I visited a start-up that flies meals and clinic parcels between flat roofs. They need an electric multirotor cargo drone that carries goods in a closed, removable box. The first aircraft must reach their ground staff soon, and after that they want 60 a year.

What they asked for:

- **Load:** 5 kg, in one parcel up to 330 × 150 × 210 mm, kept upright.
- **Endurance:** 24 minutes of hover with the full load. Their chargers are for 44.4 V lithium packs.
- **Size:** it lands on a table 2.4 m square, and nothing may overhang with the rotors turning. A cover closes over it 600 mm above the table.
- **Mass:** two people carry it, so no more than 30 kg loaded.
- **Landing:** a 4 g landing, level and fully loaded, must leave it fit to fly.
- **Strength:** their test house will pull upward at each rotor with 174 N.
- **Failures:** if one drive or one battery fails, the loaded aircraft must still come down under control.
- **Weather:** it works outdoors in steady rain.
- **Guidance:** it finds its table by a printed marker. The roofs are full of steel, so a compass can't be trusted for heading.

The staff are couriers, not technicians. They change cargo and batteries by hand, without tools, while the aircraft stands on its table. It must refuse to take off if the cargo isn't locked. They also want one press that makes it safe to handle.

The maker is a small metal and plastics works. It has no means of laying up fibre laminate, so the structure can't rely on that.

---

**1. What the table and the test house ask**

I take 19.6 kg empty, so 24.6 kg or 241 N loaded. For landing I use the 30 kg limit: 30 × 9.81 × 4 / 4 = 294 N at each of four ground points. Each arm must take 174 N at its motor.

**2. Six rotors**

Four rotors could have larger discs on this table, but losing one drops the aircraft. Eight would add two arms and two drives to build and maintain. With six, one can stop and its opposite can idle. The other four still lift 4 × 93 = 372 N. To hover loaded, each needs 60 N and about 2.0 Nm, above its rated 1.8 Nm, so how long the motors bear that heat has to be worked out.

The propellers are 27 inch. Ideal hover power over six discs is 241^1.5 / √(2 × 1.225 × 2.22) = 1.6 kW. At 58% overall efficiency that is 2.75 kW.

Each rotor leans 5° sideways, in alternate directions. In hover a middle rotor then adds 40 N × sin 5° × 0.725 m = 2.5 Nm of yaw to its own drag torque of about 1.3 Nm.

**3. Direct drive**

| | Needed | Motor gives |
|---|---|---|
| Hover | 1.3 Nm at about 2,850 rpm | 1.8 Nm rated |
| Peak, 93 N | about 3.1 Nm at 4,300 rpm | 3.1 Nm |

There is no reducer. Thrust passes through two 6802 bearings. Peak torque has no reserve, so it is for short bursts.

**4. Two batteries beside the centre line**

Two 44.4 V, 16 Ah packs hold 1,420 Wh. Hover for 0.4 h takes 1,100 Wh, or 77%. A single pack would leave nothing after a fault. With one pack out, the other is held to 120 A, or 5.3 kW. Thrust goes with power to the two-thirds, so that lifts about 1.5 times the weight.

The packs slide in at the tail on acetal guides. A quarter-turn cam draws each one home. Its socket floats 1 mm each way in rubber, so it carries no weight.

Radial rear arms would start 142 mm from the centre line, inside the bays, which run from 56 to 176 mm. I start them at 232 mm, heading 16° outward.

**5. A frame deep enough for the arms**

At the root block the pull makes 174 N × 507 mm = 88 Nm. On one 2 mm plate, a strip 60 mm wide would see about 2,200 MPa. Two 7075 plates 85 mm apart take it as a couple of 1.04 kN. The same gap holds a 79 mm pack with its guides and keepers.

The arms are 30 × 1 mm 6061 tube. At the clamp face, 85 Nm / 639 mm³ = 133 MPa, against 276 MPa yield. A 20 × 1 mm tube would reach 314 MPa. A glued liner keeps the thin tube round in its slit clamp. An index screw sets the lean, and two dowels set the heading.

**6. The box leaves by the tail**

Loading the box from above in place would need the parcel's 210 mm between lid and belly. The aircraft would then stand about 700 mm tall, and the cover allows 600 mm. So the box hangs under the belly and slides aft between the legs, 15 mm clear of their sockets and 5 mm clear of the whip antennas. Its top opens once it is out.

Two Z-shaped runners slide in polyethylene-lined rails, and printed funnels guide them in. A ramp pushes the latch bolt aside, and the bolt then drops 6 mm into a notch. Its spring gives about 3.4 N fitted and 7.2 N pressed (0.48 N/mm). A sensor sees the bolt only when it is fully out. The bolt is also fully out while a box is only started into its rails, so a plunger switch feels the left runner at its nose stop. There the plunger is pressed by 1.2 mm. The notch and the bolt's hole leave a square box 0.6 + 0.15 = 0.75 mm of play, so at least 0.45 mm remain, and the switch closes at 0.3 mm. The screw holes in the runners and the box let each runner shift by 0.25 + 0.25 = 0.5 mm, more than the 0.15 mm to spare, so the runners have to be aligned in a jig. The runners also have 1.5 mm of side play, so a box left askew can hold the left one another 263 × 1.5 / 158 = 2.5 mm back. The switch is then open, and the box has to be pushed square. The aircraft arms only on both signals, and so never without a box.

**7. Legs that don't bend the floor**

The legs splay 18° to skids 543 mm apart. A 25 × 15 mm box beam joins each left and right leg, so the bending stays out of the 2 mm plate. At 4 g, against a yield of at least 276 MPa:

- Beam: 40 Nm / 445 mm³ at the screw hole = 90 MPa.
- Leg: 27 Nm / 215 mm³ = 126 MPa.
- Skid: 39 Nm / 215 mm³ = 180 MPa. It stands on its end caps, 132 mm beyond the legs.

**8. Rain and heading**

Two 1.5 mm ASA shells close over the frame. A 4 mm sponge strip fills the 2 mm seam. Membranes cover the deck vents, and the belly slots drain.

Two GNSS antennas 482 mm apart give heading without a compass. The landing camera stands on a boom ahead of the nose, where neither body nor box blocks its view straight down.

**9. Leads**

Each spar carries two 12 AWG wires and a signal pair to the controller under its motor. Only the leads of the camera, the rangefinder, the latch sensor and the runner switch run outside. The stop button has one normally closed contact for each pack, so a broken lead drops one pack only.

**Making 60 a year**

- Shells: vacuum-formed and routed, because one-sided tools suit large pieces at this number.
- Arm skins: injection-moulded, 360 uppers and 360 lowers a year. Saddles and screw bosses come with the shape.
- Cargo box: rotomoulded HDPE, hollow and without seams.
- Plates, bulkhead and runners: laser-cut aluminium, bent where needed.
- Root blocks, collars, motor mounts, leg sockets, latch housing and switch block: machined 6061.
- Legs, skids and beams: sawn and drilled stock. The rails are cut from a profile extruded to order.
- Arm spars: bent and drilled tube.
- Funnels, tees, masts, cams and seam lips: printed PA12, so they need no tools.
- Gaskets and the box's liners: laser-cut foam.
- Bought: motors, controllers, propellers, packs, connectors, avionics, sensors, antennas, skid caps and fasteners, and for each table a radio button with its post.

No structural piece is fibre laminate; the carbon propellers are bought. The first aircraft's date is open until the toolmakers give times for the moulds and the rail die.

**Assembly and service**

1. Fit beams with leg sockets, rail standoffs, guides and root blocks to the bottom plate.
2. Build each arm on the bench, slide it into its root block, index it and pinch it.
3. Add the power board, bulkhead and posts. Close the frame with the top plate and fit the tail panel.
4. Fit the lower shell, legs, rails and camera.
5. Test the circuits without propellers, then close the upper shell.
6. Add box, whip antennas, batteries and cams. Propellers go on last.

Four screws release the upper shell. The arms plug in, so a damaged one can be replaced whole.

**Check against the brief**

| Target | Verdict |
|---|---|
| 5 kg, parcel size, upright | Size met: opening 370 × 176 mm, 241 mm deep. The largest parcel can't tip, as its diagonal is 258 mm. Smaller ones can, and any can slide, so the box needs an insert or straps, which the model lacks. Lift to be tested |
| 24 min at 44.4 V | To be tested; 77% of charge by estimate |
| 2.4 m table | Met when centred: 2,136 mm wide, about 1,960 mm long. It has to land within 120 mm of the middle, which is to be tested |
| 600 mm cover | Met: 523 mm |
| 30 kg | To be weighed: 24.6 kg estimated. At 26.2 kg, hover would use 85% of the charge |
| 4 g landing | To be tested: legs, beams and skids hold on paper, the printed tees are unproven |
| 174 N pull | To be tested: spar at 133 MPa, but the glued motor socket needs the pull itself |
| One drive out | Missed in part: by estimate, the loaded aircraft can't hold its heading with a rear motor out. The rotors' leans and turning senses have to be worked out anew for each motor out, at some cost in hover power; if no set holds, it takes eight rotors |
| One battery out | To be tested |
| Steady rain | To be tested |
| Marker landing, heading | To be tested |
| Hand changes without tools | No tools needed: latch, cams and catches turn or pull by hand. The latch and the batteries lie about 1 m in from the table's edge, beyond an arm's length. The buyer has to say whether couriers may step onto the table; if not, it needs a gap to walk in |
| No take-off unlocked | To be tested: arming needs the bolt fully out and the runner at its nose stop. It won't fly without a box |
| One press to make safe | To be tested: the radio button beside the table stops turning rotors in about 0.7 s, then cuts both packs. The stop button on board serves for stopped rotors only, as it lies about 1 m in from the table's edge |

Weak spots I accept:

- The rear propeller tips pass about 14 mm apart.
- A rear blade has to be turned aside before a battery comes out.
- A 4 g landing on one skid alone would put that skid at about 360 MPa and bend it.
- A locked box that sits askew can keep the aircraft from arming until it is pushed square.

The stop button lies inside the ring of rotors, so turning rotors are stopped by radio. Each table gets a radio button on a post 1.5 m from its edge, which is more than an arm's length. One press brakes the rotors and then cuts both packs, but only once the aircraft has landed. At the motor's rated 1.8 Nm, a rotor of about 0.004 kg m² stops from 2,850 rpm, or 298 rad/s, in 0.004 × 298 / 1.8 = 0.7 s. The position lamps go dark when the packs are off.

The model that follows has neither the new rotor setting nor the insert or straps for the parcel. Both hold up its release to the couriers.

design.py (build123d, millimetres) builds the pieces and their assembly, and ends with product, the parts list, where each made piece names the folder of its shop programs. Its other words: bodies: what moves as one, the first standing still; joins: how the copies of a body hold; joints: a tree, each at 0 in the pose drawn; after: joints that move first; holds_by: the pair that keeps a setting, or hand, or load; stops: copies that meet at the end of a range; followers: pushed along until they touch; springs: their two ends; cables: drawn only; order: each copy with the way it comes from, and how far; show: about six seconds of the product at work; comes_out: pulls right out; carries: the load of its use; yearly: how many are made in a year; spec: the ratings, loads, sizes and flows of such a product; drives: what moves each axis; tools: tool points with their payload; balances: it walks, flies, swims or balances. Part 1 of 4:

FILE: design.py
"""Six-rotor delivery drone with a slide-in cargo box. The nose points to -x, the batteries go in at the tail."""
import functools
import math

from build123d import *


# Layout
WAIST, BELLY, TAIL = 393, 327, 242
ARM, ROOT_RADIUS, CANT = 440, 285, 5  # collar to motor; centre to collar; the motors lean in turn left and right, for yaw
REAR_ROOT, REAR_HEADING = (222, 232), 16  # the rear arms stand wide of the battery bays
HEADINGS = (REAR_HEADING, 90, 150, 210, 270, -REAR_HEADING)
BLADES_AT = (23, 165, 160, 100, 18, 135)
CLEAR, SUNK_HEAD_D = {3: 3.4, 4: 4.5}, 6.72  # the head of an ISO 10642 M3
CLINCH, PLATE_SHANK = (6.3, 1.5, 4.2), 1.4  # M3 clinch nut: body, height, shank; length of the shank in the frame plates
PIN_D = 3  # ISO 8752 spring pins, 3.3 across before they are driven in, and ISO 2338 dowels
PLUNGER_L, PLUNGER_BALL, PLUNGER_STROKE, PLUNGER_SUNK = 9, 2.5, 0.8, 0.2  # GN 615 ball plunger M4

SHELL, SEAM = 1.5, 2
CROWN = (70, 0, 488)
# Stations from nose to tail: x, y at the waist; x, y, z of the deck's edge; x, y, z of the chine; x, y where the flat belly begins
HULL = [(-274, 0, -262, 0, 449, -258, 0, 338, -185, 0),
        (-269, 55, -257, 52, 448, -253, 52, 338, -183, 40),
        (-254, 102, -245, 98, 447, -242, 97, 338, -178, 76),
        (-233, 138, -225, 132, 447, -222, 129, 338, -170, 106),
        (-203, 166, -197, 158, 448, -194, 153, 337, -155, 127),
        (-162, 186, -158, 177, 450, -156, 171, 334, -130, 138),
        (-118, 207, -114, 197, 452, -112, 191, 332, -96, 144),
        (-76, 229, -72, 219, 453, -70, 209, 332, -62, 147),
        (-38, 253, -36, 244, 453, -35, 235, 333, -30, 149),
        (0, 264, 0, 256, 454, 0, 248, 335, 0, 150),
        (38, 255, 36, 246, 454, 35, 238, 333, 32, 150),
        (78, 243, 76, 233, 454, 75, 222, 332, 70, 150),
        (120, 242, 118, 231, 453, 117, 221, 332, 110, 150),
        (158, 250, 156, 239, 451, 155, 230, 334, 148, 152),
        (190, 245, 186, 236, 450, 184, 230, 335, 176, 154),
        (205, 219, 201, 213, 451, 200, 209, 331, 198, 157),
        (223, 194, 222, 190, 454, 221, 189, 329, 222, 162),
        (258, 190, 257, 186, 455, 256, 186, 329, 252, 166),
        (300, 176, 296, 171, 452, 296, 171, 329, 280, 152),
        (330, 110, 324, 106, 456, 324, 106, 329, 300, 95),
        (336, 0, 330, 0, 464, 330, 0, 329, 305, 0)]
CONTOURS = {1: (0, 0.03, 0.06, 0.1, 0.15, 0.22, 0.3, 0.4, 0.5, 0.58, 0.65, 0.71, 0.76, 0.8, 0.84, 0.87, 0.9, 0.93, 0.96, 0.98, 1),
            -1: (0, 0.03, 0.06, 0.1, 0.14, 0.18, 0.23, 0.29, 0.36, 0.44, 0.52, 0.6, 0.67, 0.73, 0.79, 0.84, 0.88, 0.92, 0.95, 0.98, 1)}
SHOULDER_END = -5
SHOULDER = ((-1, 33.8), (-16, 35.5), (-28, 40), (-42, 45), (-58, 46), (-76, 38))  # along the arm, radius
REAR_SHOULDER = ((-1, 33.8), (-18, 35), (-36, 36.5), (-60, 36.5), (-90, 34), (-125, 27))
LEG_BOSS, LEG_BOSS_AT, LEG_BOSS_Z = (50, 52), (92, 171), 325
ROOT_BOSS, ROOT_BOSS_AT, ROOT_BOSS_TURN = (60, 44), (150, 216, 345), 8  # the square fairing under each rear shoulder
LEG_SLOT, LEG_SLOT_Y = (35, 24), 174.5
DECK_PADS = [(x, s * y) for x, y in ((-113, 86), (131, 157)) for s in (1, -1)]  # screw seats
DECK_POST, DECK_PAD_D = 35, 10
MAST_Y, MAST_Z, MAST_PAD_D = 230, 457, 34
STOP_AT, STOP_PAD_D, STOP_HOLE = (208, 0, 483), 26, 16.2
DECK_VENTS, DECK_VENT = [(x, s * 140) for x in (180, 192, 204) for s in (1, -1)], (16, 5)
MEMBRANE = (40, 26, 0.5)  # under each row of deck vents
BELLY_VENTS, BELLY_VENT = [(x, 0) for x in (0, 12, 24, 36)], (80, 6)  # cooling air and drains, roofed by a closed field of the bottom plate
CAMERA_LEAD, LATCH_LEAD_AT, SWITCH_LEAD_AT = Pos(-206, 36, 329.35) * Rot(1, 8.5, 0), (192, 155), (-160, -95)
LEAD_HOLE, USB_HOLE = 10, 14  # they pass an SMA or JST GH plug, and a USB-C plug
GASKET_T, GASKET_W, TAIL_GASKET_W = 4, 4, 3
LIP_LAP, LIP_WALL, LIP_PLAY = 8, 1.2, 0.1
NOSE_LIP, FORE_LIP, AFT_LIP = (161, 199), (101, 139), (62, 79)  # from and to, in degrees about the centre

BAY, FLOOR_T, DECK_T = 85, 2, 2
FLOOR, CEILING = WAIST - BAY / 2, WAIST + BAY / 2
UNDER, DECK = FLOOR - FLOOR_T, CEILING + DECK_T
PLATE = [(-238, 34), (-218, 114), (-200, 138), (-112, 182), (-42, 226), (-16, 240), (20, 240), (48, 228), (80, 210), (122, 212),
         (172, 229), (196, 207), (210, 185), (238, 177)]
FLOOR_WINDOWS = [[(-170, 70), (-58, 70), (-58, 127), (-124, 127), (-128, 106), (-156, 102)],
                 [(-34, 64), (-10, 64), (-10, 166), (-34, 166)],
                 [(10, 64), (128, 64), (128, 152), (114, 152), (102, 127), (78, 127), (60, 166), (10, 166)],
                 [(152, 64), (226, 64), (226, 168), (152, 168)],
                 [(-226, 26), (-178, 26), (-180, 78), (-204, 92), (-206, 48), (-226, 46)]]
FLOOR_HATCHES = [(-119, 72, 116), (94, 92, 80), (190, 60, 80), (-62, 22, 96), (-26, 26, 92)]  # x, length, width
DECK_WINDOWS = [[(-160, 100), (-58, 100), (-58, 140), (-72, 184), (-112, 164), (-124, 142), (-160, 134)],
                [(120, 118), (120, 190), (6, 190), (-22, 140), (-22, 118)],
                [(130, 50), (226, 50), (226, 168), (186, 186), (142, 186), (142, 146), (130, 140)],
                [(-34, 48), (118, 48), (118, 90), (-34, 94)]]
DECK_HATCHES = [(-114, 112, 150), (150, 140, 56), (20, 74, 56), (-195, 34, 70)]
STANDOFFS = [(x, s * y) for x, y in ((-217, 58), (-134, 156), (40, 38), (150, 38), (78, 203)) for s in (1, -1)]
BULKHEAD_X, BULKHEAD_W, BULKHEAD_T, BULKHEAD_R, BULKHEAD_LIP = -36, 350, 2, 2, 16
BULKHEAD_SCREWS = [(BULKHEAD_X - 10, y) for y in (-164, -60, 60, 164)]
BULKHEAD_WINDOWS = [(0, 56, 56), (-62, 44, 56), (62, 44, 56), (-154, 18, 40), (154, 18, 40)]  # y, width, height

# Arm root blocks
BLOCK_AT, BLOCK_L, BLOCK_D, BLOCK_WEB, BLOCK_FILLET = -67, 38, 38, 10, 6.5
BLOCK_EAR, BLOCK_EAR_H, BLOCK_SLIT, BLOCK_PITCH, PINCH_Y = 28, 16, 1.5, 24, 23
BLOCK_BORE, BLOCK_THREAD, BLOCK_DRILLED = 30.05, 10, 13
FOOT_PITCH, DOWEL_PITCH, DOWEL_L, DOWEL_SEAT, DOWEL_HOLE = 16, 30, 8, (2.98, 7), 3.02  # the dowels are pressed into the lower foot and slip into the plate
DOWEL_SLOT = 4  # the inner dowel's slot lies along the arm and takes up the scatter of the pitch

# Arms
SPAR_D, SPAR_WALL, SPAR_BORE, SPAR_LINER = 30, 1, 30.2, (27.7, 25, 42)  # tube, its glued seats and its root liner
SPAR_START, SPAR_KNEE, SPAR_END, SPAR_RISE, SPAR_ANGLE, SPAR_R = BLOCK_AT - BLOCK_L / 2, 156, 390, 14, 5, 200
INDEX_D = 4.3
COLLAR_D, COLLAR_W, COLLAR_GROOVE = 68, 9, (1.5, 0.6)
COLLAR_BREAK = 0.4  # chamfer on both rims of the ring
COLLAR_IN, COLLAR_OUT, COLLAR_HUB, COLLAR_ROOM = (-8, 63.5), (16, 58.6), (-18, 33), (-6, 52.6)  # x, diameter
COLLAR_PIN_X, COLLAR_PIN_L = -13, 4
SKIN_SCREW_X, SKIN_SCREW_DIP, SKIN_SCREW_HOLE = 12, 10, 4.2  # the wide hole takes up the skin's scatter in length
SKIN_WALL, SKIN_START = 1.5, 5.2
# Arm skin: x, height of the centre, half width, half height
SKIN = [(-10, 0, 31, 31), (5, 0, 31, 31), (20, 0, 31, 31), (45, -1, 30, 30), (80, -3, 29, 27), (130, -4, 27, 24), (190, -1, 26, 23),
        (250, 5, 26, 23), (310, 10, 26, 23), (360, 14, 27, 24), (385, 16, 27, 24), (415, 17, 27, 23)]
POD_D, POD_LOW, POD_SEAM, POD_TOP, POD_MOUTH = 98, -9, 16, 44, 90
POD_VENTS, POD_VENT = (-26, -18, -10, -2, 6), (26, 4)
POD_SCREW_Y, POD_BOSS_D = 22, 9
SKIN_RIBS = (70, 135, 340)
SKIN_BOND_W, SKIN_BOND_T, SKIN_BOND_DRAFT = 12, 2, 2  # a pocket for a bead of elastic adhesive in each upper saddle, whose dry horns seat the skin
LOWER_FILLET, UPPER_FILLET = SKIN_WALL / 2, 0.4  # at the feet of saddles and bosses; less in the upper skin, against sink marks
LAMP_X, LAMP_D, LAMP_H, LAMP_HOLE = 25, 14, 13, 10

# Motor mounts, about the motor's axis
MOUNT_TOP, MOUNT_T, MOUNT_D = 20, 5, 54
SOCKET_FROM, SOCKET_TO, SOCKET_W, SOCKET_H, SOCKET_R, SOCKET_WAY = -76, -47, 40, 35, 14, 26
MOUNT_INDEX_X, CHEEK_T, CHEEK_H, CHEEK_TO = -63, 3, 8, -12
MOTOR_SCREWS = [(x, y) for x in (-11, 11) for y in (-11, 11)]
MOTOR_SINK, MOUNT_EYE, MOTOR_LEADS = (8, 2.4), 16, MOUNT_TOP + 3
ESC, ESC_PITCH, PAD_T = (50, 30, 11), 40, 0.5

# Motors: 8110 outrunner, 36 slots, 42 magnets, two 6802 bearings
BELL_D, BELL_LOW, BELL_TOP, MOTOR_H, MOTOR_BASE_D = 86, 6, 28, 30, 44
STACK_D, STACK_LOW, STACK_H, SLOTS, POLES = 78, 10, 10, 36, 42
BEARING, BEARINGS_AT = (15, 24, 5), (3, 18)

# Propellers, 27 x 8.8 inch: radius, chord, thickness, angle
BLADE = [(10, 26, 7, 0), (28, 26, 6.5, 3), (52, 32, 6, 11), (90, 52, 5.5, 19), (130, 60, 5, 15), (190, 55, 4, 11), (250, 44, 3.2, 8),
         (300, 32, 2.4, 7), (330, 21, 1.8, 6), (343, 10, 1.2, 6)]
HUB_D, HUB_H, HUB_PCD, HUB_PILOT, HUB_PLATE_T = 36, 8, 23, 10, 2

# Landing gear
LEG_X, LEG_Y, SPLAY = 90, 163, 18
TUBE_D, TUBE_WALL, LEG_L, SKID_L, SKID_Z = 18, 1, 326, 464, 15
LEG_REACH = (UNDER - SKID_Z) / math.cos(math.radians(SPLAY))
SKID_Y = LEG_Y + LEG_REACH * math.sin(math.radians(SPLAY))
LEG_SEAT, LEG_SLEEVE_D, LEG_SLEEVE, LEG_BORE, LEG_BOLT = 14, 21.5, 52, 18.2, 42
BEAM, BEAM_WALL, BEAM_END, BEAM_PLAY = (25, 15), 1.5, 18, 0.2  # the cross beam ends so far inboard of each leg
TONGUE_W, TONGUE_H = (side - 2 * BEAM_WALL - BEAM_PLAY for side in BEAM)
TONGUE_L, TONGUE_ROOT, TONGUE_R = 36, 16, 4.5
LEG_SCREWS, LEG_THREAD, LEG_DRILLED = [(-5.5, 0), (5.5, 0), (0, -28)], 9.3, 11
TEE_D, TEE_L, TEE_H, TEE_BOLT, PRINTED_BORE = 24, 44, 48, 34, 18.3
CAP_D, CAP_L, CAP_END, CAP_BORE = 2 * SKID_Z, 28, 4, 17.5

# Batteries and tail
PACK_Y, PACK, PACK_FACE = 116, (275, 120, 79), (10, 126, 110)
PACK_TAB = (7, 26, 118)  # the loops' feet stand over the face's edge
PACK_PLAY, PACK_SOCKET, PACK_SOCKET_PITCH, PACK_SOCKET_BACK, PACK_MOUTH = 0.4, (26, 14), 42, 14, 12
FLOAT, FLOAT_HOLE, FLOAT_LIP, FLOAT_PIN = 1, 7, 1, 4  # the socket floats on shoulder screws in rubber grommets
KEEPER, KEEPER_PITCH, KEEPERS_AT = (12, 20), 12, [(x, y) for x in (-12, 232) for y in (106, -106)]
GUIDE_L, GUIDE_W, GUIDE_H, GUIDE_LEDGE, GUIDE_X, GUIDE_PITCH = 240, 14, 8, (6, 3), 88, 104
PANEL_T, PANEL_GAP = 3, 2
POST, POST_Y, POST_X = 12, 26, TAIL - PANEL_T - 6
PANEL_SCREWS_Z = (364, 386)
CAM_Z, CAM_D, CAM_H, CAM_FLAT, CAM_HUB_D, CAM_PIN, LUG_T = 411, 32, 12, 9, 18, 6, 3
WAVE_GAP, CAM_SHOULDER, CATCH_SHOULDER, CAM_GROOVE, CAM_PIN_L = 1.5, 10, 8, 4, 14
BUTTON_Z, BUTTON_HOLE, BUTTON_L = 378, 12.2, 20
PORT_Y, PORT_Z, PORT = 29, 447, (16, 7)
LEDS, LED_Z = [(y, z) for y in (-7, 0, 7) for z in (-3.5, 3.5)], 462
TAIL_VENTS, TAIL_VENT = (335, 342), (76, 4)

# Cargo box
BOX, BOX_Z, BOX_R, BOX_WALL = (470, 312, 252), 45, 12, 2.1
BOX_TOP = BOX_Z + BOX[2]
GRIP = (44, 150, 6)
BOX_RIB, BOX_RIB_PITCH = (250, 20, 3), 120  # floor ribs
LID, LID_R, LID_LEDGE, LID_SQUEEZE, LID_GRIP = (386, 192, 2), 20, 8, 1, (50, 14, 10)
COAMING_H, COAMING_INSET, LINER = 3, 2, (360, 140, 4)
LID_Z = BOX_TOP + COAMING_H
CATCH_X, CATCH, CATCH_PIN_L = 208, (38, CAM_HUB_D, CATCH_SHOULDER - WAVE_GAP), 8
CATCH_BASE, CATCH_BASE_PITCH = (20, 38, COAMING_H + LID[2]), 28
# Rails and latch
RUNNER_L, RUNNER_T, RUNNER_R, RUNNER_FOOT, RUNNER_WEB, RUNNER_EDGE, RUNNER_H = 340, 2, 2, 104, 122, 141, 16
RUNNER_RAMP, RUNNER_LEAD, RUNNER_NOTCH, RUNNER_SCREWS, RUNNER_SCREW_Y = (30, 8.5), (12, 6), (7.2, 8), (-150, -50, 50, 150), 110
BACKING = (312, 8, 6)
RAIL_L, RAIL_SCREW_Y, RAIL_PITCH, RAIL_IN, RAIL_LIP, RAIL_OUT = 360, 119, 140, 112, 128, 146
RAIL_T, RAIL_GAP, RAIL_SLOT, RAIL_BEAD, RAIL_CORNER = 2, 3.7, BOX_TOP + RUNNER_H - RUNNER_T, (1.2, 0.7), 1.5
GLIDE_L, GLIDE_T, GLIDE_PLAY, GLIDE_FLARE, GLIDE_NOTCH = 356, 1.5, 0.3, (4, 1), (10, 10)  # the liner in each rail
RAIL_SEAT, RAIL_RIB, RAIL_WEB = RAIL_SLOT - GLIDE_T, RAIL_SLOT + RAIL_GAP + GLIDE_T + GLIDE_PLAY, RAIL_OUT - RAIL_T
RAIL_PIN_Y, RAIL_PIN_X, RAIL_PIN_L = 131, RUNNER_L / 2 + PIN_D / 2, 20
RAIL_POST_D, RAIL_SPIGOT_D, RAIL_SPIGOT_HOLE, RAIL_THREAD = 10, 7, 7.5, 9.5
MOUTH_L, MOUTH_DROP, MOUTH_FLARE, MOUTH_TONGUE, MOUTH_SCREWS = 40, 6, (10, 4), (24, 11), (-20, -8)
LATCH_X, LATCH_Z, LATCH_STROKE = 145, (RAIL_SEAT + RAIL_RIB) / 2, 8
LATCH_BODY = ((-27, 10), (0, 35), (-7, 13))  # from and to along x, y and z, about the bolt
LATCH_SCREWS, LATCH_SCREW_Z, LATCH_BORE, LATCH_SENSOR_Y = (-22, -11), (RAIL_RIB + BELLY) / 2 - LATCH_Z, (8.15, 32), 6.5
BOLT_D, BOLT_TIP, BOLT_BACK, BOLT_STEM_D, BOLT_END = 8, -11, 11, 5, 45
SPRING_D, SPRING_WIRE, SPRING_FREE = 7, 0.6, 28
BOLT_NOSE_D, BOLT_NOSE, BOLT_HOLE = 6, 4.5, 6.3  # the sensor sees the land behind the nose, and only while the bolt is fully out
SWITCH_Y, SWITCH_Z, SWITCH_PIN, SWITCH_BLOCK = 125, RAIL_SLOT + RUNNER_T / 2, (2.4, 1.5), (10, 26, 19)  # the plunger's diameter, and its length while pressed

# Antennas and camera
MAST_H, MAST_D, MAST_LEAN, MAST_FOOT_D, MAST_PITCH, PUCK = 54, 17, 12, 32, 22, (54, 9)
WHIPS, WHIP_PAD_D = [(x, y) for x in (-65, 65) for y in (165, -165)], 16
WHIP_L, WHIP_KNEE, WHIP_SWING = 190, 14, 47
SMA_D, SMA_HOLE, SMA_L, SMA_MATED = 6.35, 6.5, 11, 6  # SMA bulkhead jack, 1/4-36
WHIP_Z = LEG_BOSS_Z + SHELL - SMA_L + SMA_MATED
BOOM_Z, BOOM_FROM, BOOM_L, BOOM_PIN, BOOM_HOLE, BOOM_HEAD = 370, -204, 190, 20, 20, 14.5
BOOM_FOOT, BOOM_SCREWS, BOOM_PINCH, BOOM_SLIT = (38, 10), [(-218, y) for y in (-15, 15)], (-226, 15, BOOM_Z + 7), 1.5
VISOR, VISOR_X, VISOR_Z = (130, 56, 3), -380, 322
CAMERA_X, RANGER_X, SENSOR_PITCH = -408, -366, 36

# Electronics
COAX_AT, CLIP, REAR_LEADS_Y = [(x, y) for x in (-44, 44) for y in (204, -204)], (8, 18, 16), 187
BOARD_T, BOARD_LIFT = 1.6, 10
POWER_X, POWER_BOARD, POWER_T = -119, (106, 132), 2
POWER_HOLES = [(-46, -32), (-46, 32), (46, -59), (46, 59)]
MOTOR_SOCKETS = [(5, 52), (-17, 52), (-39, 52), (-39, -52), (-17, -52), (5, -52)]
PACK_PLUGS, AUX_SOCKETS, SENSE_SOCKET = [(35, 24), (35, -24)], [(8, 7), (8, -7)], (-40, 0)
XT30, XT60, QS8 = (10.2, 5.2, 18, 5, 2.7), (15.8, 8.2, 24, 7.2, 4.5), (30, 15, 42, 15, 8.2)  # length, width, mated height, pitch, hole
CUTOFF_X, CUTOFF_BOARD, DATA_SOCKET_Y, STOP_SOCKET_X = -195, (42, 100), 24, 4.5
SIGNAL_SOCKETS = (19, 15, 11, -11, -15, -19)  # the flight controller's motor outputs
CUTOFF_HOLES = [(x, y) for x in (-14, 14) for y in (-45, 45)]
STATUS_BOARD, STATUS_PITCH, STATUS_LIFT, STATUS_SOCKET = (60, 18), 50, 5, 15
TRAY_X, TRAY, DAMPER_H, DAMPER_THREAD, DAMPER_D, DAMPER_WAIST = 20, (110, 70, 2), 11, 3.5, 10, 4.5
DAMPERS = [(x, y) for x in (-47, 47) for y in (-28, 28)]
CONTROLLER, CONTROLLER_SCREWS = (94.5, 44.3, 17.3), [(x, y) for x in (-36, 36) for y in (-16, 16)]
COMPUTER, MODEM, RECEIVER, RADIO, CONVERTER = (90, 60, 24), (70, 50, 16), (60, 44, 14), (56, 36, 14), (50, 28, 16)
COMPUTER_AT, MODEM_AT, RECEIVER_AT, RADIO_AT = (-10, 106), (-10, -106), (95, -100), (95, 100)
CONVERTERS_AT, UNIT_PITCH, UNIT_THREAD, UNIT_FOOT = [(15, 17), (15, -17)], 40, 7, 4.5


def polar(radius, angle):
    return radius * math.cos(math.radians(angle)), radius * math.sin(math.radians(angle))


def both_sides(half):
    """A whole outline from its half on +y."""
    return [(x, -y) for x, y in half] + half[::-1]


def plan(place):
    return place.position.X, place.position.Y


# Where things stand
FLIP, TO_TAIL = Rot(180, 0, 0), Plane.YZ.location
SIDES = (Rot(0, 0, 0), Rot(0, 0, 180))
ROOTS = [Pos(*at, WAIST) * Rot(0, 0, heading) for heading, at in
         zip(HEADINGS, [REAR_ROOT, *[polar(ROOT_RADIUS, a) for a in HEADINGS[1:5]], (REAR_ROOT[0], -REAR_ROOT[1])])]
ARMS = [root * Rot(CANT * (-1) ** k, 0, 0) for k, root in enumerate(ROOTS)]
BLOCKS = [root * Pos(BLOCK_AT, 0, 0) * SIDES[k % 2] for k, root in enumerate(ROOTS)]
PODS = [arm * Pos(ARM, 0, 0) for arm in ARMS]
MOTORS = [pod * Pos(0, 0, MOUNT_TOP) for pod in PODS]
ROTORS = [motor * Rot(0, 0, at - heading) for motor, at, heading in zip(MOTORS, BLADES_AT, HEADINGS)]
LEG_TOPS = [side * Pos(x, LEG_Y, UNDER) for side in SIDES for x in (-LEG_X, LEG_X)]
LEGS = [top * Rot(SPLAY, 0, 0) for top in LEG_TOPS]
PACKS = [Pos(TAIL, PACK_Y, WAIST), Pos(TAIL, -PACK_Y, WAIST) * FLIP]
CAMS = [Pos(TAIL, s * POST_Y, CAM_Z) * TO_TAIL * side for s, side in zip((1, -1), SIDES)]
GUIDES = [Pos(GUIDE_X, y, FLOOR) * side * Pos(0, PACK[1] / 2 + PACK_PLAY, 0) for y in (PACK_Y, -PACK_Y) for side in SIDES]
PACK_SOCKET_X, FLOAT_L = BULKHEAD_X - BULKHEAD_T - FLOAT_LIP, BULKHEAD_T + 2 * FLOAT_LIP
FLOATS = [Pos(PACK_SOCKET_X, y + s * PACK_SOCKET_PITCH / 2, WAIST) * TO_TAIL for y in (PACK_Y, -PACK_Y) for s in (1, -1)]
LATCH = Pos(LATCH_X, RAIL_OUT, LATCH_Z)
NOSE_END = SIDES[1] * Pos(RAIL_L / 2, 0, 0)  # of the left rail
SWITCH = NOSE_END * Pos((RUNNER_L - RAIL_L) / 2 + SWITCH_PIN[1], SWITCH_Y, SWITCH_Z) * TO_TAIL
MASTS = [side * Pos(0, MAST_Y, MAST_Z) for side in SIDES]
POWER = Pos(POWER_X, 0, FLOOR + BOARD_LIFT)
CUTOFF = Pos(CUTOFF_X, 0, DECK + BOARD_LIFT)
STATUS = Pos(TAIL - PANEL_T - STATUS_LIFT - BOARD_T, 0, LED_Z) * TO_TAIL
GUIDE_HOLES = [(x, (GUIDE_W - GUIDE_LEDGE[0]) / 2) for x in (-GUIDE_PITCH, -30, 30, GUIDE_PITCH)]
SKIN_SCREWS = [Pos(SKIN_SCREW_X, 0, 0) * Rot(s * (90 + SKIN_SCREW_DIP), 0, 0) * Pos(0, 0, SKIN[1][2]) for s in (1, -1)]
BLOCK_INDEX = Rot(90 + CANT, 0, 0) * Pos(0, 0, BLOCK_D / 2)
LINER_INDEX = Pos(SPAR_LINER[0] / 2, 0, BLOCK_L / 2) * TO_TAIL
BLOCK_SCREWS_AT, FOOT_SCREWS_AT, DOWELS_AT = ([plan(block * Pos(s * pitch / 2, 0, 0)) for block in BLOCKS for s in (1, -1)]
                                              for pitch in (BLOCK_PITCH, FOOT_PITCH, DOWEL_PITCH))
OUTER_DOWELS, INNER_DOWELS = ([root * Pos(BLOCK_AT + s * DOWEL_PITCH / 2, 0, -WAIST) for root in ROOTS] for s in (1, -1))
COLLAR_PIN = Pos(COLLAR_PIN_X, 0, 0) * Rot(90, 0, 0)
MOUTH_SCREWS_AT = [Pos(RAIL_L / 2 + x, s * RAIL_OUT, LATCH_Z + LATCH_SCREW_Z) * Rot(-90 * s, 0, 0) for s in (1, -1) for x in MOUTH_SCREWS]
CATCH_SCREWS_AT = [(s * CATCH_X, k * CATCH_BASE_PITCH / 2) for s in (1, -1) for k in (1, -1)]
PINCH_AT = [block * Pos(s * BLOCK_PITCH / 2, PINCH_Y, BLOCK_EAR_H / 2) for block in BLOCKS for s in (1, -1)]
LEG_SCREWS_AT = [plan(top * Pos(*at)) for top in LEG_TOPS for at in LEG_SCREWS]
RAIL_SCREWS_AT = [plan(side * Pos(x, RAIL_SCREW_Y)) for side in SIDES for x in (-RAIL_PITCH, 0, RAIL_PITCH)]
GUIDE_SCREWS_AT = [plan(guide * Pos(*at)) for guide in GUIDES for at in GUIDE_HOLES]
POSTS_AT = [(POST_X, POST_Y), (POST_X, -POST_Y)]
FRAME_SCREWS_AT = STANDOFFS + POSTS_AT + BULKHEAD_SCREWS
POWER_AT = [(POWER_X + x, y) for x, y in POWER_HOLES]
CUTOFF_AT = [(CUTOFF_X + x, y) for x, y in CUTOFF_HOLES]
DAMPERS_AT = [(TRAY_X + x, y) for x, y in DAMPERS]
CONVERTER_SCREWS_AT = [(x + s * UNIT_PITCH / 2, y) for x, y in CONVERTERS_AT for s in (1, -1)]
UNIT_SCREWS_AT = [(x + s * UNIT_PITCH / 2, y) for x, y in (COMPUTER_AT, MODEM_AT, RECEIVER_AT, RADIO_AT) for s in (1, -1)]
UP, DOWN = (Align.CENTER, Align.CENTER, Align.MIN), (Align.CENTER, Align.CENTER, Align.MAX)
CUT = Mode.SUBTRACT


# Fuselage
def rib(row, flank, side):
    """The fuselage's profile at one station, from the waist to the crown (side 1) or to the flat belly (side -1)."""
    x, y, z = row[2:5] if side > 0 else row[5:8]
    waist, edge = Vector(row[0], flank * row[1], WAIST), Vector(x, flank * y, z)
    rise = Vector(waist.X + (edge.X - waist.X) / 5, waist.Y + (edge.Y - waist.Y) / 5, WAIST + side * 22)
    if side > 0:
        out = Vector(edge.X - CROWN[0], edge.Y, 0)
        return Edge.make_bezier(waist, rise, edge, out * 0.62 + CROWN, out * 0.06 + CROWN, weights=[1, 1, 7, 1.5, 1])
    flat = Vector(row[8], flank * row[9], BELLY)
    return Edge.make_bezier(waist, rise, edge, (flat + Vector(edge.X, edge.Y, BELLY + 2)) / 2, flat, weights=[1, 1, 3, 1, 1])


@functools.cache
def hull(side, wall=0.0):
    """Half of the fuselage, lofted through contours round its ribs; with wall, the room inside."""
    ribs = [rib(row, 1, side) for row in HULL[::-1]] + [rib(row, -1, side) for row in HULL[1:-1]]
    contours = []
    for t in CONTOURS[side]:
        spots = [Vector(r.geom_adaptor().Value(t)) for r in ribs]
        ahead = [Vector(r.geom_adaptor().DN(t, 1)) for r in ribs]
        inward = [(b - a).cross(d).normalized() * -side for a, b, d in zip(spots[-1:] + spots, spots[1:] + spots[:1], ahead)]
        if t == 0:
            inward = [Vector(n.X, n.Y, -side) for n in inward]
        elif t == 1:
            inward = [Vector(0, 0, -side) for n in inward]
        points = [p + n * wall for p, n in zip(spots, inward)]
        contours.append(Wire([Edge.make_spline(points, periodic=True, parameters=list(range(len(ribs) + 1)))]))
    return Solid.make_loft(contours)


@functools.cache
def shoulder(rows, wall):
    """The flare from an arm's collar into the fuselage."""
    points = [(x - wall / 5, r - wall) for x, r in rows]
    with BuildPart() as flare:
        with BuildSketch():
            with BuildLine():
                Spline(*points)
                Polyline(points[-1], (points[-1][0], 0), (points[0][0], 0), points[0])
            make_face()
        revolve(axis=Axis.X)
    return flare.part


def seat_boss(d, wall):
    """A round, flat-topped boss of a shell, hanging from z = 0."""
    with BuildPart() as boss:
        with Locations((0, 0, -wall)):
            Cone(d / 2 + 5 - wall * 0.7, d / 2 + 1 - wall * 0.7, 16, align=DOWN)
        fillet(boss.edges().sort_by(Axis.Z)[-1], 2.5 - wall)
    return boss.part


def square_boss(size, wall):
    """A flat-bottomed boss of the lower shell, standing on z = 0."""
    with BuildPart() as boss:
        with BuildSketch(Plane.XY.offset(wall)):
            RectangleRounded(size[0] - 2 * wall, size[1] - 2 * wall, 8 - wall)
        extrude(amount=40, taper=-2)
        fillet(boss.edges().group_by(Axis.Z)[0], 3.5 - wall)
    return boss.part


@functools.cache
def fuselage(side, wall=0.0):
    """The upper or lower half with its shoulders, seats and leg bosses; with wall, the room inside."""
    flares = [root * Rot(-90 * side, 0, 0) * shoulder(REAR_SHOULDER if k in (0, 5) else SHOULDER, wall) for k, root in enumerate(ROOTS)]
    if side > 0:
        bosses = [*[Pos(x, y, DECK + DECK_POST + SHELL) * seat_boss(DECK_PAD_D, wall) for x, y in DECK_PADS],
                  *[mast * seat_boss(MAST_PAD_D, wall) for mast in MASTS], Pos(STOP_AT) * seat_boss(STOP_PAD_D, wall)]
    else:
        aft, wide, low = ROOT_BOSS_AT
        bosses = [*GridLocations(2 * LEG_BOSS_AT[0], 2 * LEG_BOSS_AT[1], 2, 2) * (Pos(0, 0, LEG_BOSS_Z) * square_boss(LEG_BOSS, wall)),
                  *[Pos(aft, s * wide, low) * Rot(0, 0, s * ROOT_BOSS_TURN) * square_boss(ROOT_BOSS, wall) for s in (1, -1)],
                  *[Pos(x, y, LEG_BOSS_Z) * FLIP * seat_boss(WHIP_PAD_D, wall) for x, y in WHIPS]]
    with BuildPart() as half:
        add(hull(side, wall))
        add(flares)
        if side > 0:
            with Locations(*[mast * Pos(0, 0, -1 - wall) for mast in MASTS]):
                Cone(MAST_PAD_D / 2 + 3 + wall * 0.3, MAST_PAD_D / 2 + 24 + wall * 0.3, 12, align=UP, mode=CUT)
        add(bosses)
    return half.part


def trimmed_shell(side):
    """A half shell, open at the seam, the tail and the six collars."""
    outside, room = fuselage(side), fuselage(side, SHELL)
    with BuildPart() as shell:
        add(outside)
        add(room, mode=CUT)
        with Locations((TAIL - 400, 0, WAIST + side * (100 + SEAM / 2))):
            Box(800, 800, 200, mode=Mode.INTERSECT)
        with Locations(*[root * Pos(SHOULDER_END + 5, 0, 0) for root in ROOTS]):
            Box(10, COLLAR_D + 2, COLLAR_D + 2, mode=CUT)
    return shell.part


def make_upper_shell():
    blank = trimmed_shell(1)
    with BuildPart() as shell:
        add(blank)
        with BuildSketch(Plane.XY.offset(DECK)):
            with Locations(*DECK_PADS, *[plan(mast * Pos(s * MAST_PITCH / 2, 0)) for mast in MASTS for s in (1, -1)]):
                Circle(CLEAR[3] / 2)
            with Locations(*map(plan, MASTS)):
                Circle(LEAD_HOLE / 2)
            with Locations(STOP_AT[:2]):
                Circle(STOP_HOLE / 2)
            with Locations(*DECK_VENTS):
                SlotOverall(*DECK_VENT, rotation=90)
        extrude(amount=60, mode=CUT)
    return shell.part


def make_lower_shell():
    blank = trimmed_shell(-1)
    with BuildPart() as shell:
        add(blank)
        with BuildSketch(Plane.XY.offset(BOOM_Z)):
            with Locations(*RAIL_SCREWS_AT):
                Circle(RAIL_SPIGOT_HOLE / 2)
            with Locations(*WHIPS):
                Circle(SMA_HOLE / 2)
            with Locations(LATCH_LEAD_AT, SWITCH_LEAD_AT):
                Circle(LEAD_HOLE / 2)
            with GridLocations(2 * LEG_X, 2 * LEG_SLOT_Y, 2, 2):
                SlotOverall(*LEG_SLOT, rotation=90)
            with Locations(*BELLY_VENTS):
                SlotOverall(*BELLY_VENT, rotation=90)
        extrude(amount=-60, mode=CUT)
        with Locations(Pos(BOOM_FROM, 0, BOOM_Z) * TO_TAIL):
            Cylinder(BOOM_HOLE / 2, 100, align=DOWN, mode=CUT)
        with Locations(CAMERA_LEAD):
            Cylinder(USB_HOLE / 2, 4 * SHELL, mode=CUT)
    return shell.part


def waist_outline(wall):
    """The plan of hull and shoulders at the seam."""
    seam = Plane.XY.offset(WAIST + SEAM / 2)
    solids = [hull(1, wall), *[root * Rot(-90, 0, 0) * shoulder(REAR_SHOULDER if k in (0, 5) else SHOULDER, wall) for k, root in enumerate(ROOTS)]]
    return [seam.to_local_coords(section(solid, seam)) for solid in solids]


@functools.cache
def seam_strips():
    """Sponge strips between the shells' rims, from collar to collar and on to the tail."""
    rim, inside = waist_outline(0.0), waist_outline(GASKET_W)
    with BuildPart() as strips:
        with BuildSketch():
            add(rim)
            add(inside, mode=CUT)
            with Locations(*[Pos(0, 0, -WAIST) * root for root in ROOTS]):
                Rectangle(1 - 2 * COLLAR_IN[0], COLLAR_D + 6, mode=CUT)
            with Locations((TAIL - PANEL_T, 0)):
                Rectangle(TAIL, 2 * ROOT_RADIUS, align=(Align.MIN, Align.CENTER), mode=CUT)
        extrude(amount=GASKET_T, dir=(0, 0, 1))
    return strips.solids().filter_by(lambda s: s.center().Y > -1).sort_by(Axis.X)


def make_nose_gasket():
    return seam_strips()[0]


def make_fore_gasket():
    return seam_strips()[1]


def make_aft_gasket():
    return seam_strips()[2]


def make_corner_gasket():
    return seam_strips()[3]


def hull_radius(side, wall, angle, height):
    """How far the hull reaches from the centre at this angle, so high above or below the waist."""
    ray = Axis((0, 0, WAIST + side * height), (*polar(1, angle), 0))
    return max(point.dot(ray.direction) for point, _ in hull(side, wall).find_intersection_points(ray))


def seam_lip(start, end, stations=9):
    """Glued inside the lower rim, it laps inside the upper one and guides it home. Its groove holds the sponge strip."""
    with BuildPart() as lip:
        for k in range(stations):
            angle, groove = start + (end - start) * k / (stations - 1), GASKET_T / 2
            tip, rim = (hull_radius(-1, SHELL, angle, height) - LIP_PLAY for height in (LIP_LAP, groove))
            floor = hull_radius(1, GASKET_W, angle, SEAM / 2) - LIP_PLAY
            half = [(floor, groove), (rim, groove), (tip, LIP_LAP), (tip - LIP_WALL, LIP_LAP), (floor - LIP_WALL, groove + LIP_WALL)]
            with BuildSketch(Plane(Rot(0, 0, angle) * Plane.XZ.location)):
                Polygon(*both_sides(half)[::-1], align=None)
        loft()
    return lip.part


def make_nose_lip():
    return seam_lip(*NOSE_LIP)


def make_fore_lip():
    return seam_lip(*FORE_LIP)


def make_aft_lip():
    return seam_lip(*AFT_LIP)


def make_vent_membrane(side):
    """It lets air through the deck vents and keeps rain out."""
    room = hull(1, SHELL)
    x, y = DECK_VENTS[2]
    with BuildPart() as patch:
        with BuildSketch(Plane((x, side * y, DECK))):
            RectangleRounded(*MEMBRANE[:2], 4)
        extrude(amount=CROWN[2] - DECK)
        add(room, mode=Mode.INTERSECT)
        with Locations((0, 0, -MEMBRANE[2])):
            add(room, mode=CUT)
    return patch.part


def tail_outline(inset):
    """The opening of the shells at the tail, less a margin."""
    face = Plane.YZ.offset(TAIL)
    return [face.to_local_coords(section(hull(side, SHELL + inset), face)) for side in (1, -1)]


def make_tail_gasket():
    """A sponge ring round the tail panel, which the shells squeeze by a third."""
    outside, panel = tail_outline(PANEL_GAP - TAIL_GASKET_W), tail_outline(PANEL_GAP)
    with BuildPart() as ring:
        with BuildSketch():
            add(outside)
            add(panel, mode=CUT)
        extrude(amount=PANEL_T, dir=(0, 0, 1))
    return ring.part


def make_tail_panel():
    halves = tail_outline(PANEL_GAP)
    with BuildPart() as panel:
        with BuildSketch():
            add(halves)
            with Locations((PACK_Y, WAIST), (-PACK_Y, WAIST)):
                RectangleRounded(PACK[1] + 2, PACK[2] + 2, 3, mode=CUT)
            with Locations((PORT_Y, PORT_Z), (-PORT_Y, PORT_Z)):
                SlotOverall(PORT[0] + 0.2, PORT[1] + 0.2, mode=CUT)
            with Locations(*[(0, z) for z in TAIL_VENTS]):
                SlotOverall(*TAIL_VENT, mode=CUT)
            with Locations((0, BUTTON_Z)):
                Circle(BUTTON_HOLE / 2, mode=CUT)
            with Locations(*[(y, CAM_Z) for _, y in POSTS_AT]):
                SlotOverall(2 * CAM_PIN + CLEAR[4], 5.4, rotation=90, mode=CUT)
            with Locations(*[(y, LED_Z + z) for y, z in LEDS], *[(y, z) for _, y in POSTS_AT for z in PANEL_SCREWS_Z],
                           (STATUS_PITCH / 2, LED_Z), (-STATUS_PITCH / 2, LED_Z)):
                Circle(CLEAR[3] / 2, mode=CUT)
        extrude(amount=PANEL_T, dir=(0, 0, 1))
    return panel.part


# Frame
def plate_outline(windows, hatches):
    with BuildSketch() as outline:
        Polygon(*both_sides(PLATE), align=None)
        for window in windows:
            Polygon(*window, align=None, mode=CUT)
            Polygon(*[(x, -y) for x, y in window[::-1]], align=None, mode=CUT)
        for x, length, width in hatches:
            with Locations((x, 0)):
                Rectangle(length, width, mode=CUT)
        fillet(outline.vertices(), 6)
        with Locations(*FRAME_SCREWS_AT):
            Circle(CLEAR[3] / 2, mode=CUT)
        with Locations(*COAX_AT):
            Circle(LEAD_HOLE / 2, mode=CUT)
    return outline.sketch


def make_bottom_plate():
    outline = plate_outline(FLOOR_WINDOWS, FLOOR_HATCHES)
    with BuildPart() as plate:
        extrude(outline, FLOOR_T)
        with Locations(*FOOT_SCREWS_AT, *LEG_SCREWS_AT, *RAIL_SCREWS_AT):
            Hole(CLEAR[4] / 2)
        with Locations(*OUTER_DOWELS):
            Hole(DOWEL_HOLE / 2)
        with BuildSketch():
            with Locations(*INNER_DOWELS):
                SlotOverall(DOWEL_SLOT, DOWEL_HOLE)
        extrude(amount=FLOOR_T, mode=CUT)
        with Locations(*GUIDE_SCREWS_AT, *POWER_AT, *BOOM_SCREWS):
            Hole(CLEAR[3] / 2)
        with Locations(*CONVERTER_SCREWS_AT):
            Hole(CLINCH[2] / 2)
    return plate.part


def make_top_plate():
    outline = plate_outline(DECK_WINDOWS, DECK_HATCHES)
    with BuildPart() as plate:
        extrude(outline, DECK_T)
        with Locations(*BLOCK_SCREWS_AT):
            Hole(CLEAR[4] / 2)
        with Locations(*DECK_PADS, *DAMPERS_AT, *CUTOFF_AT):
            Hole(CLEAR[3] / 2)
        with Locations(*KEEPERS_AT), GridLocations(0, KEEPER_PITCH, 1, 2):
            Hole(CLEAR[3] / 2)
        with Locations(*UNIT_SCREWS_AT):
            Hole(CLINCH[2] / 2)
        with Locations((BOOM_FROM - BOOM_PIN, 0), BOOM_PINCH[:2]):
            Hole(5)  # for the driver of the boom's screws
        with Locations(*map(plan, PINCH_AT[2:-2])):
            Hole(3)  # for the key of the pinch screws; those of the rear arms stand clear of the plate
    return plate.part


def make_bulkhead():
    """A channel across the frame that ties the plates together and carries the battery sockets."""
    with BuildPart() as wall:
        with BuildSketch(Plane.XZ):
            with Locations((-BULKHEAD_LIP, 0)):
                RectangleRounded(2 * BULKHEAD_LIP, BAY, BULKHEAD_R + BULKHEAD_T)
                RectangleRounded(2 * (BULKHEAD_LIP - BULKHEAD_T), BAY - 2 * BULKHEAD_T, BULKHEAD_R, mode=CUT)
                Rectangle(BULKHEAD_LIP, BAY, align=(Align.MAX, Align.CENTER), mode=CUT)
        extrude(amount=BULKHEAD_W / 2, both=True)
        with BuildSketch(Plane.YZ):
            for y, width, height in BULKHEAD_WINDOWS:
                with Locations((y, 0)):
                    RectangleRounded(width, height, 8)
            with Locations((PACK_Y, 0), (-PACK_Y, 0)):
                RectangleRounded(PACK_SOCKET[0] + 2 * FLOAT, PACK_SOCKET[1] + 2 * FLOAT, 1)
                with GridLocations(PACK_SOCKET_PITCH, 0, 2, 1):
                    Circle(FLOAT_HOLE / 2)
        extrude(amount=-BULKHEAD_T, mode=CUT)
        with Locations(*[(x - BULKHEAD_X, y) for x, y in BULKHEAD_SCREWS]):
            Hole(CLINCH[2] / 2)
    return wall.part


def make_root_block():
    """A slit clamp between the plates. Its index screw enters the spar and sets the motor's lean; turned end for end, it sets the other lean.
    Two dowels in the lower foot, one in a hole and one in a slot of the plate, set the arm's heading."""
    with BuildPart() as block:
        with BuildSketch(Plane.YZ) as profile:
            Circle(BLOCK_D / 2)
            Rectangle(BLOCK_WEB, BAY)
            Rectangle(BLOCK_EAR, BLOCK_EAR_H, align=(Align.MIN, Align.CENTER))
            fillet(profile.vertices().filter_by(lambda v: abs(v.X) < BLOCK_WEB and abs(v.Y) < BLOCK_D / 2), BLOCK_FILLET)
            fillet(profile.vertices().filter_by(lambda v: BLOCK_WEB < v.X < BLOCK_D / 2 and abs(v.Y) < BLOCK_EAR_H / 2 + 1), BLOCK_FILLET)
            Circle(BLOCK_BORE / 2, mode=CUT)
        extrude(amount=BLOCK_L / 2, both=True)
        chamfer(block.edges().filter_by(GeomType.CIRCLE).filter_by(lambda e: abs(e.radius - BLOCK_BORE / 2) < 0.01), 0.5)
        with Locations((0, BLOCK_EAR, 0)):
            Box(BLOCK_L, BLOCK_EAR, BLOCK_SLIT, mode=CUT)
        for foot, pitch in ((Pos(0, 0, BAY / 2), BLOCK_PITCH), (FLIP * Pos(0, 0, BAY / 2), FOOT_PITCH)):
            with Locations(foot), GridLocations(pitch, 0, 2, 1):
                Cylinder(2, BLOCK_THREAD, align=DOWN, mode=CUT)
                Cylinder(1.65, BLOCK_DRILLED, align=DOWN, mode=CUT)
        with Locations((0, 0, -BAY / 2)), GridLocations(DOWEL_PITCH, 0, 2, 1):
            Cylinder(DOWEL_SEAT[0] / 2, DOWEL_SEAT[1], align=UP, mode=CUT)
        with Locations((0, PINCH_Y, 0)), GridLocations(BLOCK_PITCH, 0, 2, 1):
            Hole(2)
            Cylinder(CLEAR[4] / 2, BLOCK_EAR_H, align=UP, mode=CUT)
            with Locations((0, 0, BLOCK_EAR_H / 2)):
                Cylinder(4, BLOCK_EAR_H, align=UP, mode=CUT)
        with Locations(BLOCK_INDEX):
            Cylinder(2, 12, mode=CUT)
    return block.part


def make_tail_post():
    with BuildPart() as post:
        Box(POST, POST, BAY)
        with Locations(Pos(0, 0, BAY / 2), FLIP * Pos(0, 0, BAY / 2)):
            Cylinder(1.5, 7.5, align=DOWN, mode=CUT)
            Cylinder(1.25, 9, align=DOWN, mode=CUT)
        for z, d in [(CAM_Z, 4), (CAM_Z + CAM_PIN, 4), (CAM_Z - CAM_PIN, PIN_D), *[(z, 3) for z in PANEL_SCREWS_Z]]:
            with Locations(Pos(0, 0, z - WAIST) * TO_TAIL):
                Hole(d / 2)
    return post.part


def make_battery_guide():
    ledge, lift = GUIDE_LEDGE
    with BuildPart() as guide:
        with Locations((0, GUIDE_W / 2 - ledge)):
            Box(GUIDE_L, GUIDE_W, lift, align=UP)
        with BuildSketch() as fence:
            Rectangle(GUIDE_L, GUIDE_W - ledge, align=(Align.CENTER, Align.MIN))
            chamfer(fence.vertices().group_by(Axis.Y)[0], 2)
        extrude(amount=GUIDE_H)
        with Locations(*GUIDE_HOLES):
            Hole(1.5)
    return guide.part


def make_battery_keeper():
    """A ramped pad under the top plate that holds the pack down on its guides."""
    with BuildPart() as keeper:
        Box(*KEEPER, (BAY - PACK[2]) / 2 - PACK_PLAY, align=DOWN)
        chamfer(keeper.edges().group_by(Axis.Z)[0].filter_by(Axis.Y), 1.5)
        with GridLocations(0, KEEPER_PITCH, 1, 2):
            Cone(1.55, 1.3, DECK_T - 0.2, align=UP)
    return keeper.part


def quarter_turn(hand):
    """What is cut from under a knob: a groove for its stop pin, and opposite it a seat for the detent ball at each end of the turn."""
    seat = PLUNGER_STROKE - PLUNGER_SUNK + PLUNGER_BALL / 2 * (math.sqrt(2) - 1)
    with BuildPart() as cuts:
        with BuildSketch():
            with BuildLine(mode=Mode.PRIVATE):
                arc = CenterArc((0, 0), CAM_PIN, -hand * 88, hand * 86)
            SlotArc(arc, PIN_D + 0.5)
        extrude(amount=CAM_GROOVE, dir=(0, 0, 1))
        with Locations((0, hand * CAM_PIN), (-CAM_PIN, 0)):
            Cone(seat, 0.3, seat - 0.3, align=UP)
    return cuts.part


def make_battery_cam(hand=1):
    """A knob whose chamfer draws the battery's lug home; a quarter turn brings its flat to the lug. A ball detent holds it at each stop."""
    cuts = quarter_turn(hand)
    with BuildPart() as cam:
        with BuildSketch(Plane.XY.offset(LUG_T)):
            Circle(CAM_D / 2)
            with Locations((0, hand * (CAM_FLAT + CAM_D / 2))):
                Rectangle(CAM_D, CAM_D, mode=CUT)
            with PolarLocations(CAM_D / 2 + 1.5, 4, 180, hand * 120):
                Circle(3, mode=CUT)
        extrude(amount=CAM_H - LUG_T)
        chamfer(cam.edges().group_by(Axis.Z)[0] + cam.edges().group_by(Axis.Z)[-1], 0.8)
        Cylinder(CAM_HUB_D / 2, LUG_T + 2, align=UP)
        Hole(2.65)
        with Locations((0, 0, CAM_SHOULDER - PANEL_T - WAVE_GAP)):
            Cylinder(5.5, CAM_H, align=UP, mode=CUT)
        add(cuts, mode=CUT)
    return cam.part


def make_right_battery_cam():
    return make_battery_cam(1)


def make_left_battery_cam():
    return make_battery_cam(-1)


# Arms
def spar_line():
    """Corners of the spar's centre line in the arm's upright plane."""
    run = SPAR_RISE / math.tan(math.radians(SPAR_ANGLE))
    return [(SPAR_START, 0, 0), (SPAR_KNEE, 0, 0), (SPAR_KNEE + run, 0, SPAR_RISE), (SPAR_END, 0, SPAR_RISE)]


def make_arm_spar():
    with BuildPart() as spar:
        with BuildLine() as line:
            FilletPolyline(*spar_line(), radius=SPAR_R)
        with BuildSketch(Plane.YZ.offset(SPAR_START)):
            Circle(SPAR_D / 2)
            Circle(SPAR_D / 2 - SPAR_WALL, mode=CUT)
        sweep(path=line.line)
        with Locations(Pos(BLOCK_AT, 0, 0) * Rot(90, 0, 0), Pos(ARM + MOUNT_INDEX_X, 0, SPAR_RISE) * Rot(90, 0, 0)):
            Hole(INDEX_D / 2)
        with Locations(COLLAR_PIN):
            Cylinder(PIN_D / 2, SPAR_D, align=UP, mode=CUT)
    return spar.part


def make_spar_liner():
    """Glued into the root, it keeps the thin tube round under the clamp."""
    outside, bore, length = SPAR_LINER
    with BuildPart() as liner:
        Cylinder(outside / 2, length, align=UP)
        chamfer(liner.edges().sort_by(Axis.Z)[-1], 0.5)
        Hole(bore / 2)
        with Locations(LINER_INDEX):
            Hole(CLEAR[4] / 2)
    return liner.part


def make_arm_collar():
    """A pin through its hub places and clocks it on the spar while the glue sets."""
    with BuildPart() as collar:
        for start, end, d in ((COLLAR_HUB[0], 0, COLLAR_HUB[1]), (COLLAR_IN[0], 0, COLLAR_IN[1]), (-COLLAR_W / 2, COLLAR_W / 2, COLLAR_D), (0, *COLLAR_OUT)):
            with Locations(Plane.YZ.offset(start)):
                Cylinder(d / 2, end - start, align=UP)
        with Locations(Plane.YZ.offset(COLLAR_ROOM[0])):
            Cylinder(COLLAR_ROOM[1] / 2, 30, align=UP, mode=CUT)
            Hole(SPAR_BORE / 2)
        rims = collar.edges().filter_by(GeomType.CIRCLE).group_by(Axis.X)
        chamfer([rims[0].sort_by(SortBy.RADIUS)[0], rims[-1].sort_by(SortBy.RADIUS)[-1]], 0.5)
        chamfer(collar.edges().filter_by(GeomType.CIRCLE).group_by(SortBy.RADIUS)[-1], COLLAR_BREAK)
        with BuildSketch(Plane.YZ):
            Circle(COLLAR_D / 2)
            Circle(COLLAR_D / 2 - COLLAR_GROOVE[1], mode=CUT)
        extrude(amount=COLLAR_GROOVE[0] / 2, both=True, mode=CUT)
        with Locations(*SKIN_SCREWS):
            Cylinder(1.5, 8, align=DOWN, mode=CUT)
        with Locations(COLLAR_PIN):
            Cylinder(PIN_D / 2, SPAR_D, align=UP, mode=CUT)
    return collar.part


@functools.cache
def arm_body(wall=0.0):
    """The swept arm and its motor pod as one solid; with wall, the room inside."""
    with BuildPart() as body:
        for x, z, wide, high in SKIN:
            with BuildSketch(Plane.YZ.offset(x - wall if x < 0 else x)):
                with BuildLine():
                    Spline(*[(polar(wide - wall, a)[0], z + polar(high - wall, a)[1]) for a in range(90, 450, 20)], periodic=True)
                make_face()
        loft()
        with BuildSketch(Plane.XZ.shift_origin((ARM, 0, 0))) as pod:
            r, low, top = POD_D / 2 - wall, POD_LOW + wall, POD_TOP - wall
            Polygon((0, low), (r - 1, low), (r, POD_SEAM), (r - 1, top), (0, top), align=None)
            fillet(pod.vertices().group_by(Axis.Y)[0].sort_by(Axis.X)[-1], 12 - wall)
            fillet(pod.vertices().group_by(Axis.Y)[-1].sort_by(Axis.X)[-1], 3.5 - wall)
        revolve(axis=Axis((ARM, 0, 0), (0, 0, 1)))
    return body.part

def arm_side(side, start=SKIN_START, reach=80):
    """All that lies above (1) or below (-1) the seam of the arm's skins."""
    end = ARM + reach
    seam = [(start, 0), *[(x, z) for x, z, _, _ in SKIN[2:-1]], (end, POD_SEAM)]
    with BuildPart() as room:
        with BuildSketch(Plane.XZ):
            Polygon(*[*seam, (end, side * reach), (start, side * reach)][::side], align=None)
        extrude(amount=reach, both=True)
    return room.part


def skin_ribs(side):
    """Saddles that seat a skin on the spar."""
    inside = arm_body(SKIN_WALL * 0.75)
    with BuildPart() as ribs:
        for x in SKIN_RIBS:
            z = 0 if x < SPAR_KNEE else SPAR_RISE
            with BuildSketch(Plane((x, 0, z + side * 12), x_dir=(1, 0, 0), z_dir=(0, 0, side))):
                Rectangle(1, 24)
            extrude(amount=22, taper=-0.6)
            with Locations(Pos(x, 0, z) * TO_TAIL):
                Cylinder(SPAR_D / 2 + 0.1, 4, mode=CUT)
            if side > 0:
                with BuildSketch(Plane.YZ.offset(x)), Locations((0, z)):
                    Circle(SPAR_D / 2 + SKIN_BOND_T)
                    with Locations((0, SPAR_D / 2)):
                        Trapezoid(SKIN_BOND_W, 3 * SKIN_BOND_T, 90 - SKIN_BOND_DRAFT, mode=Mode.INTERSECT)
                extrude(amount=2, both=True, mode=CUT)
        add(inside, mode=Mode.INTERSECT)
    return ribs.part


def arm_skin(side):
    outside, room, half, ribs = arm_body(), arm_body(SKIN_WALL), arm_side(side), skin_ribs(side)
    with BuildPart() as skin:
        add(outside)
        add(room, mode=CUT)
        add(half, mode=Mode.INTERSECT)
        add(ribs)
        fillet(skin.edges(Select.NEW), UPPER_FILLET if side > 0 else LOWER_FILLET)
    return skin.part


def make_upper_arm_skin():
    blank = arm_skin(1)
    with BuildPart() as skin:
        add(blank)
        with Locations((ARM, 0, POD_TOP)):
            Cylinder(POD_MOUTH / 2, 4 * SKIN_WALL, mode=CUT)
    return skin.part


def make_lower_arm_skin(drilled=True):
    blank, seat = arm_skin(-1), MOUNT_TOP - MOUNT_T
    with BuildPart() as skin:
        add(blank)
        with Locations((ARM, POD_SCREW_Y, seat), (ARM, -POD_SCREW_Y, seat)):
            Cone(POD_BOSS_D / 2 + 0.4, POD_BOSS_D / 2, seat - POD_LOW - 1, align=DOWN)
            fillet(skin.edges(Select.NEW), LOWER_FILLET)
            Cylinder(CLEAR[3] / 2, 10, mode=CUT)
            with Locations((0, 0, -SKIN_WALL)):
                Cone(3.6, 3.2, seat - POD_LOW, align=DOWN, mode=CUT)
        with BuildSketch(Plane((ARM, 0, POD_LOW))):
            with Locations(*[(x, 0) for x in POD_VENTS]):
                SlotOverall(*POD_VENT, rotation=90)
            with Locations((LAMP_X, 0)):
                Circle(LAMP_HOLE / 2)
        extrude(amount=2 * SKIN_WALL, both=True, mode=CUT)
        if drilled:
            with Locations(*SKIN_SCREWS):
                Cylinder(SKIN_SCREW_HOLE / 2, 8, mode=CUT)
    return skin.part


def make_motor_mount():
    """A socket for the spar and a ribbed table for the motor above and its controller below."""
    under = MOUNT_TOP - MOUNT_T
    with BuildPart() as mount:
        with BuildSketch(Plane.YZ.offset(SOCKET_FROM)):
            with Locations((0, SPAR_RISE)):
                RectangleRounded(SOCKET_W, SOCKET_H, SOCKET_R)
        extrude(amount=SOCKET_TO - SOCKET_FROM)
        with BuildSketch(Plane.XY.offset(under)) as table:
            Circle(MOUNT_D / 2)
            Rectangle(-SOCKET_TO, SOCKET_W, align=(Align.MAX, Align.CENTER))
            fillet(table.vertices().filter_by(lambda v: SOCKET_TO + 1 < v.X < 0), 12)
        extrude(amount=MOUNT_T)
        with BuildSketch(Plane.XY.offset(under)):
            with Locations((SOCKET_TO, 0)):
                Rectangle(CHEEK_TO - SOCKET_TO, SOCKET_W, align=(Align.MIN, Align.CENTER))
                RectangleRounded(MOUNT_D, SOCKET_W - 2 * CHEEK_T, 5.5, align=(Align.MIN, Align.CENTER), mode=CUT)
        extrude(amount=-CHEEK_H)
        with Locations(Pos(SOCKET_FROM, 0, SPAR_RISE) * TO_TAIL):
            Cylinder(SPAR_BORE / 2, SPAR_END - ARM - SOCKET_FROM, align=UP, mode=CUT)
            Cone(SPAR_BORE / 2 + 0.5, SPAR_BORE / 2, 0.5, align=UP, mode=CUT)
            Cylinder(SOCKET_WAY / 2, SOCKET_TO - SOCKET_FROM + 1, align=UP, mode=CUT)
        with Locations(Pos(MOUNT_INDEX_X, 0, SPAR_RISE) * Rot(90, 0, 0)):
            Hole(2)
        with Locations(Pos(0, 0, under) * FLIP):
            Hole(MOUNT_EYE / 2)
            with Locations(*MOTOR_SCREWS):
                CounterBoreHole(CLEAR[4] / 2, MOTOR_SINK[0] / 2, MOTOR_SINK[1])
            with Locations((ESC_PITCH / 2, 0), (-ESC_PITCH / 2, 0), (0, POD_SCREW_Y), (0, -POD_SCREW_Y)):
                Hole(1.5)
    return mount.part


def make_thermal_pad():
    with BuildPart() as pad:
        with BuildSketch():
            RectangleRounded(*ESC[:2], 3)
            with GridLocations(ESC_PITCH, 0, 2, 1):
                Circle(CLEAR[3] / 2, mode=CUT)
        extrude(amount=PAD_T)
    return pad.part


def make_propeller_plate():
    """Clamps the propeller and keeps rain out of the motor's hollow shaft."""
    with BuildPart() as plate:
        Cylinder(HUB_D / 2 - 1, HUB_PLATE_T, align=UP)
        with PolarLocations(HUB_PCD / 2, 4, 45):
            Hole(CLEAR[3] / 2)
    return plate.part


# Drive units, bought
def make_motor_stator():
    """Base, bearing tube, spokes and the wound lamination stack."""
    with BuildPart() as stator:
        Cylinder(MOTOR_BASE_D / 2, 7, align=UP)
        Cylinder(BEARING[1] / 2 + 2, BEARINGS_AT[1] + BEARING[2], align=UP)
        with BuildSketch(Plane.XY.offset(STACK_LOW)):
            Circle(29)
            Circle(25, mode=CUT)
            with PolarLocations(19.5, 6):
                Rectangle(13, 3)
            with PolarLocations(STACK_D / 2, SLOTS):
                Rectangle(11, 2.4, align=(Align.MAX, Align.CENTER))
        extrude(amount=STACK_H)
        with Locations((0, 0, STACK_LOW + STACK_H / 2)), PolarLocations(33.5, SLOTS):
            Box(8, 4.6, STACK_H + 4)
        Hole(BEARING[1] / 2 - 1)
        for z, align in ((BEARINGS_AT[0] + BEARING[2], DOWN), (BEARINGS_AT[1], UP)):
            with Locations((0, 0, z)):
                Cylinder(BEARING[1] / 2, 10, align=align, mode=CUT)
        with Locations(*MOTOR_SCREWS):
            Cylinder(2, 6.5, align=UP, mode=CUT)
    return stator.part
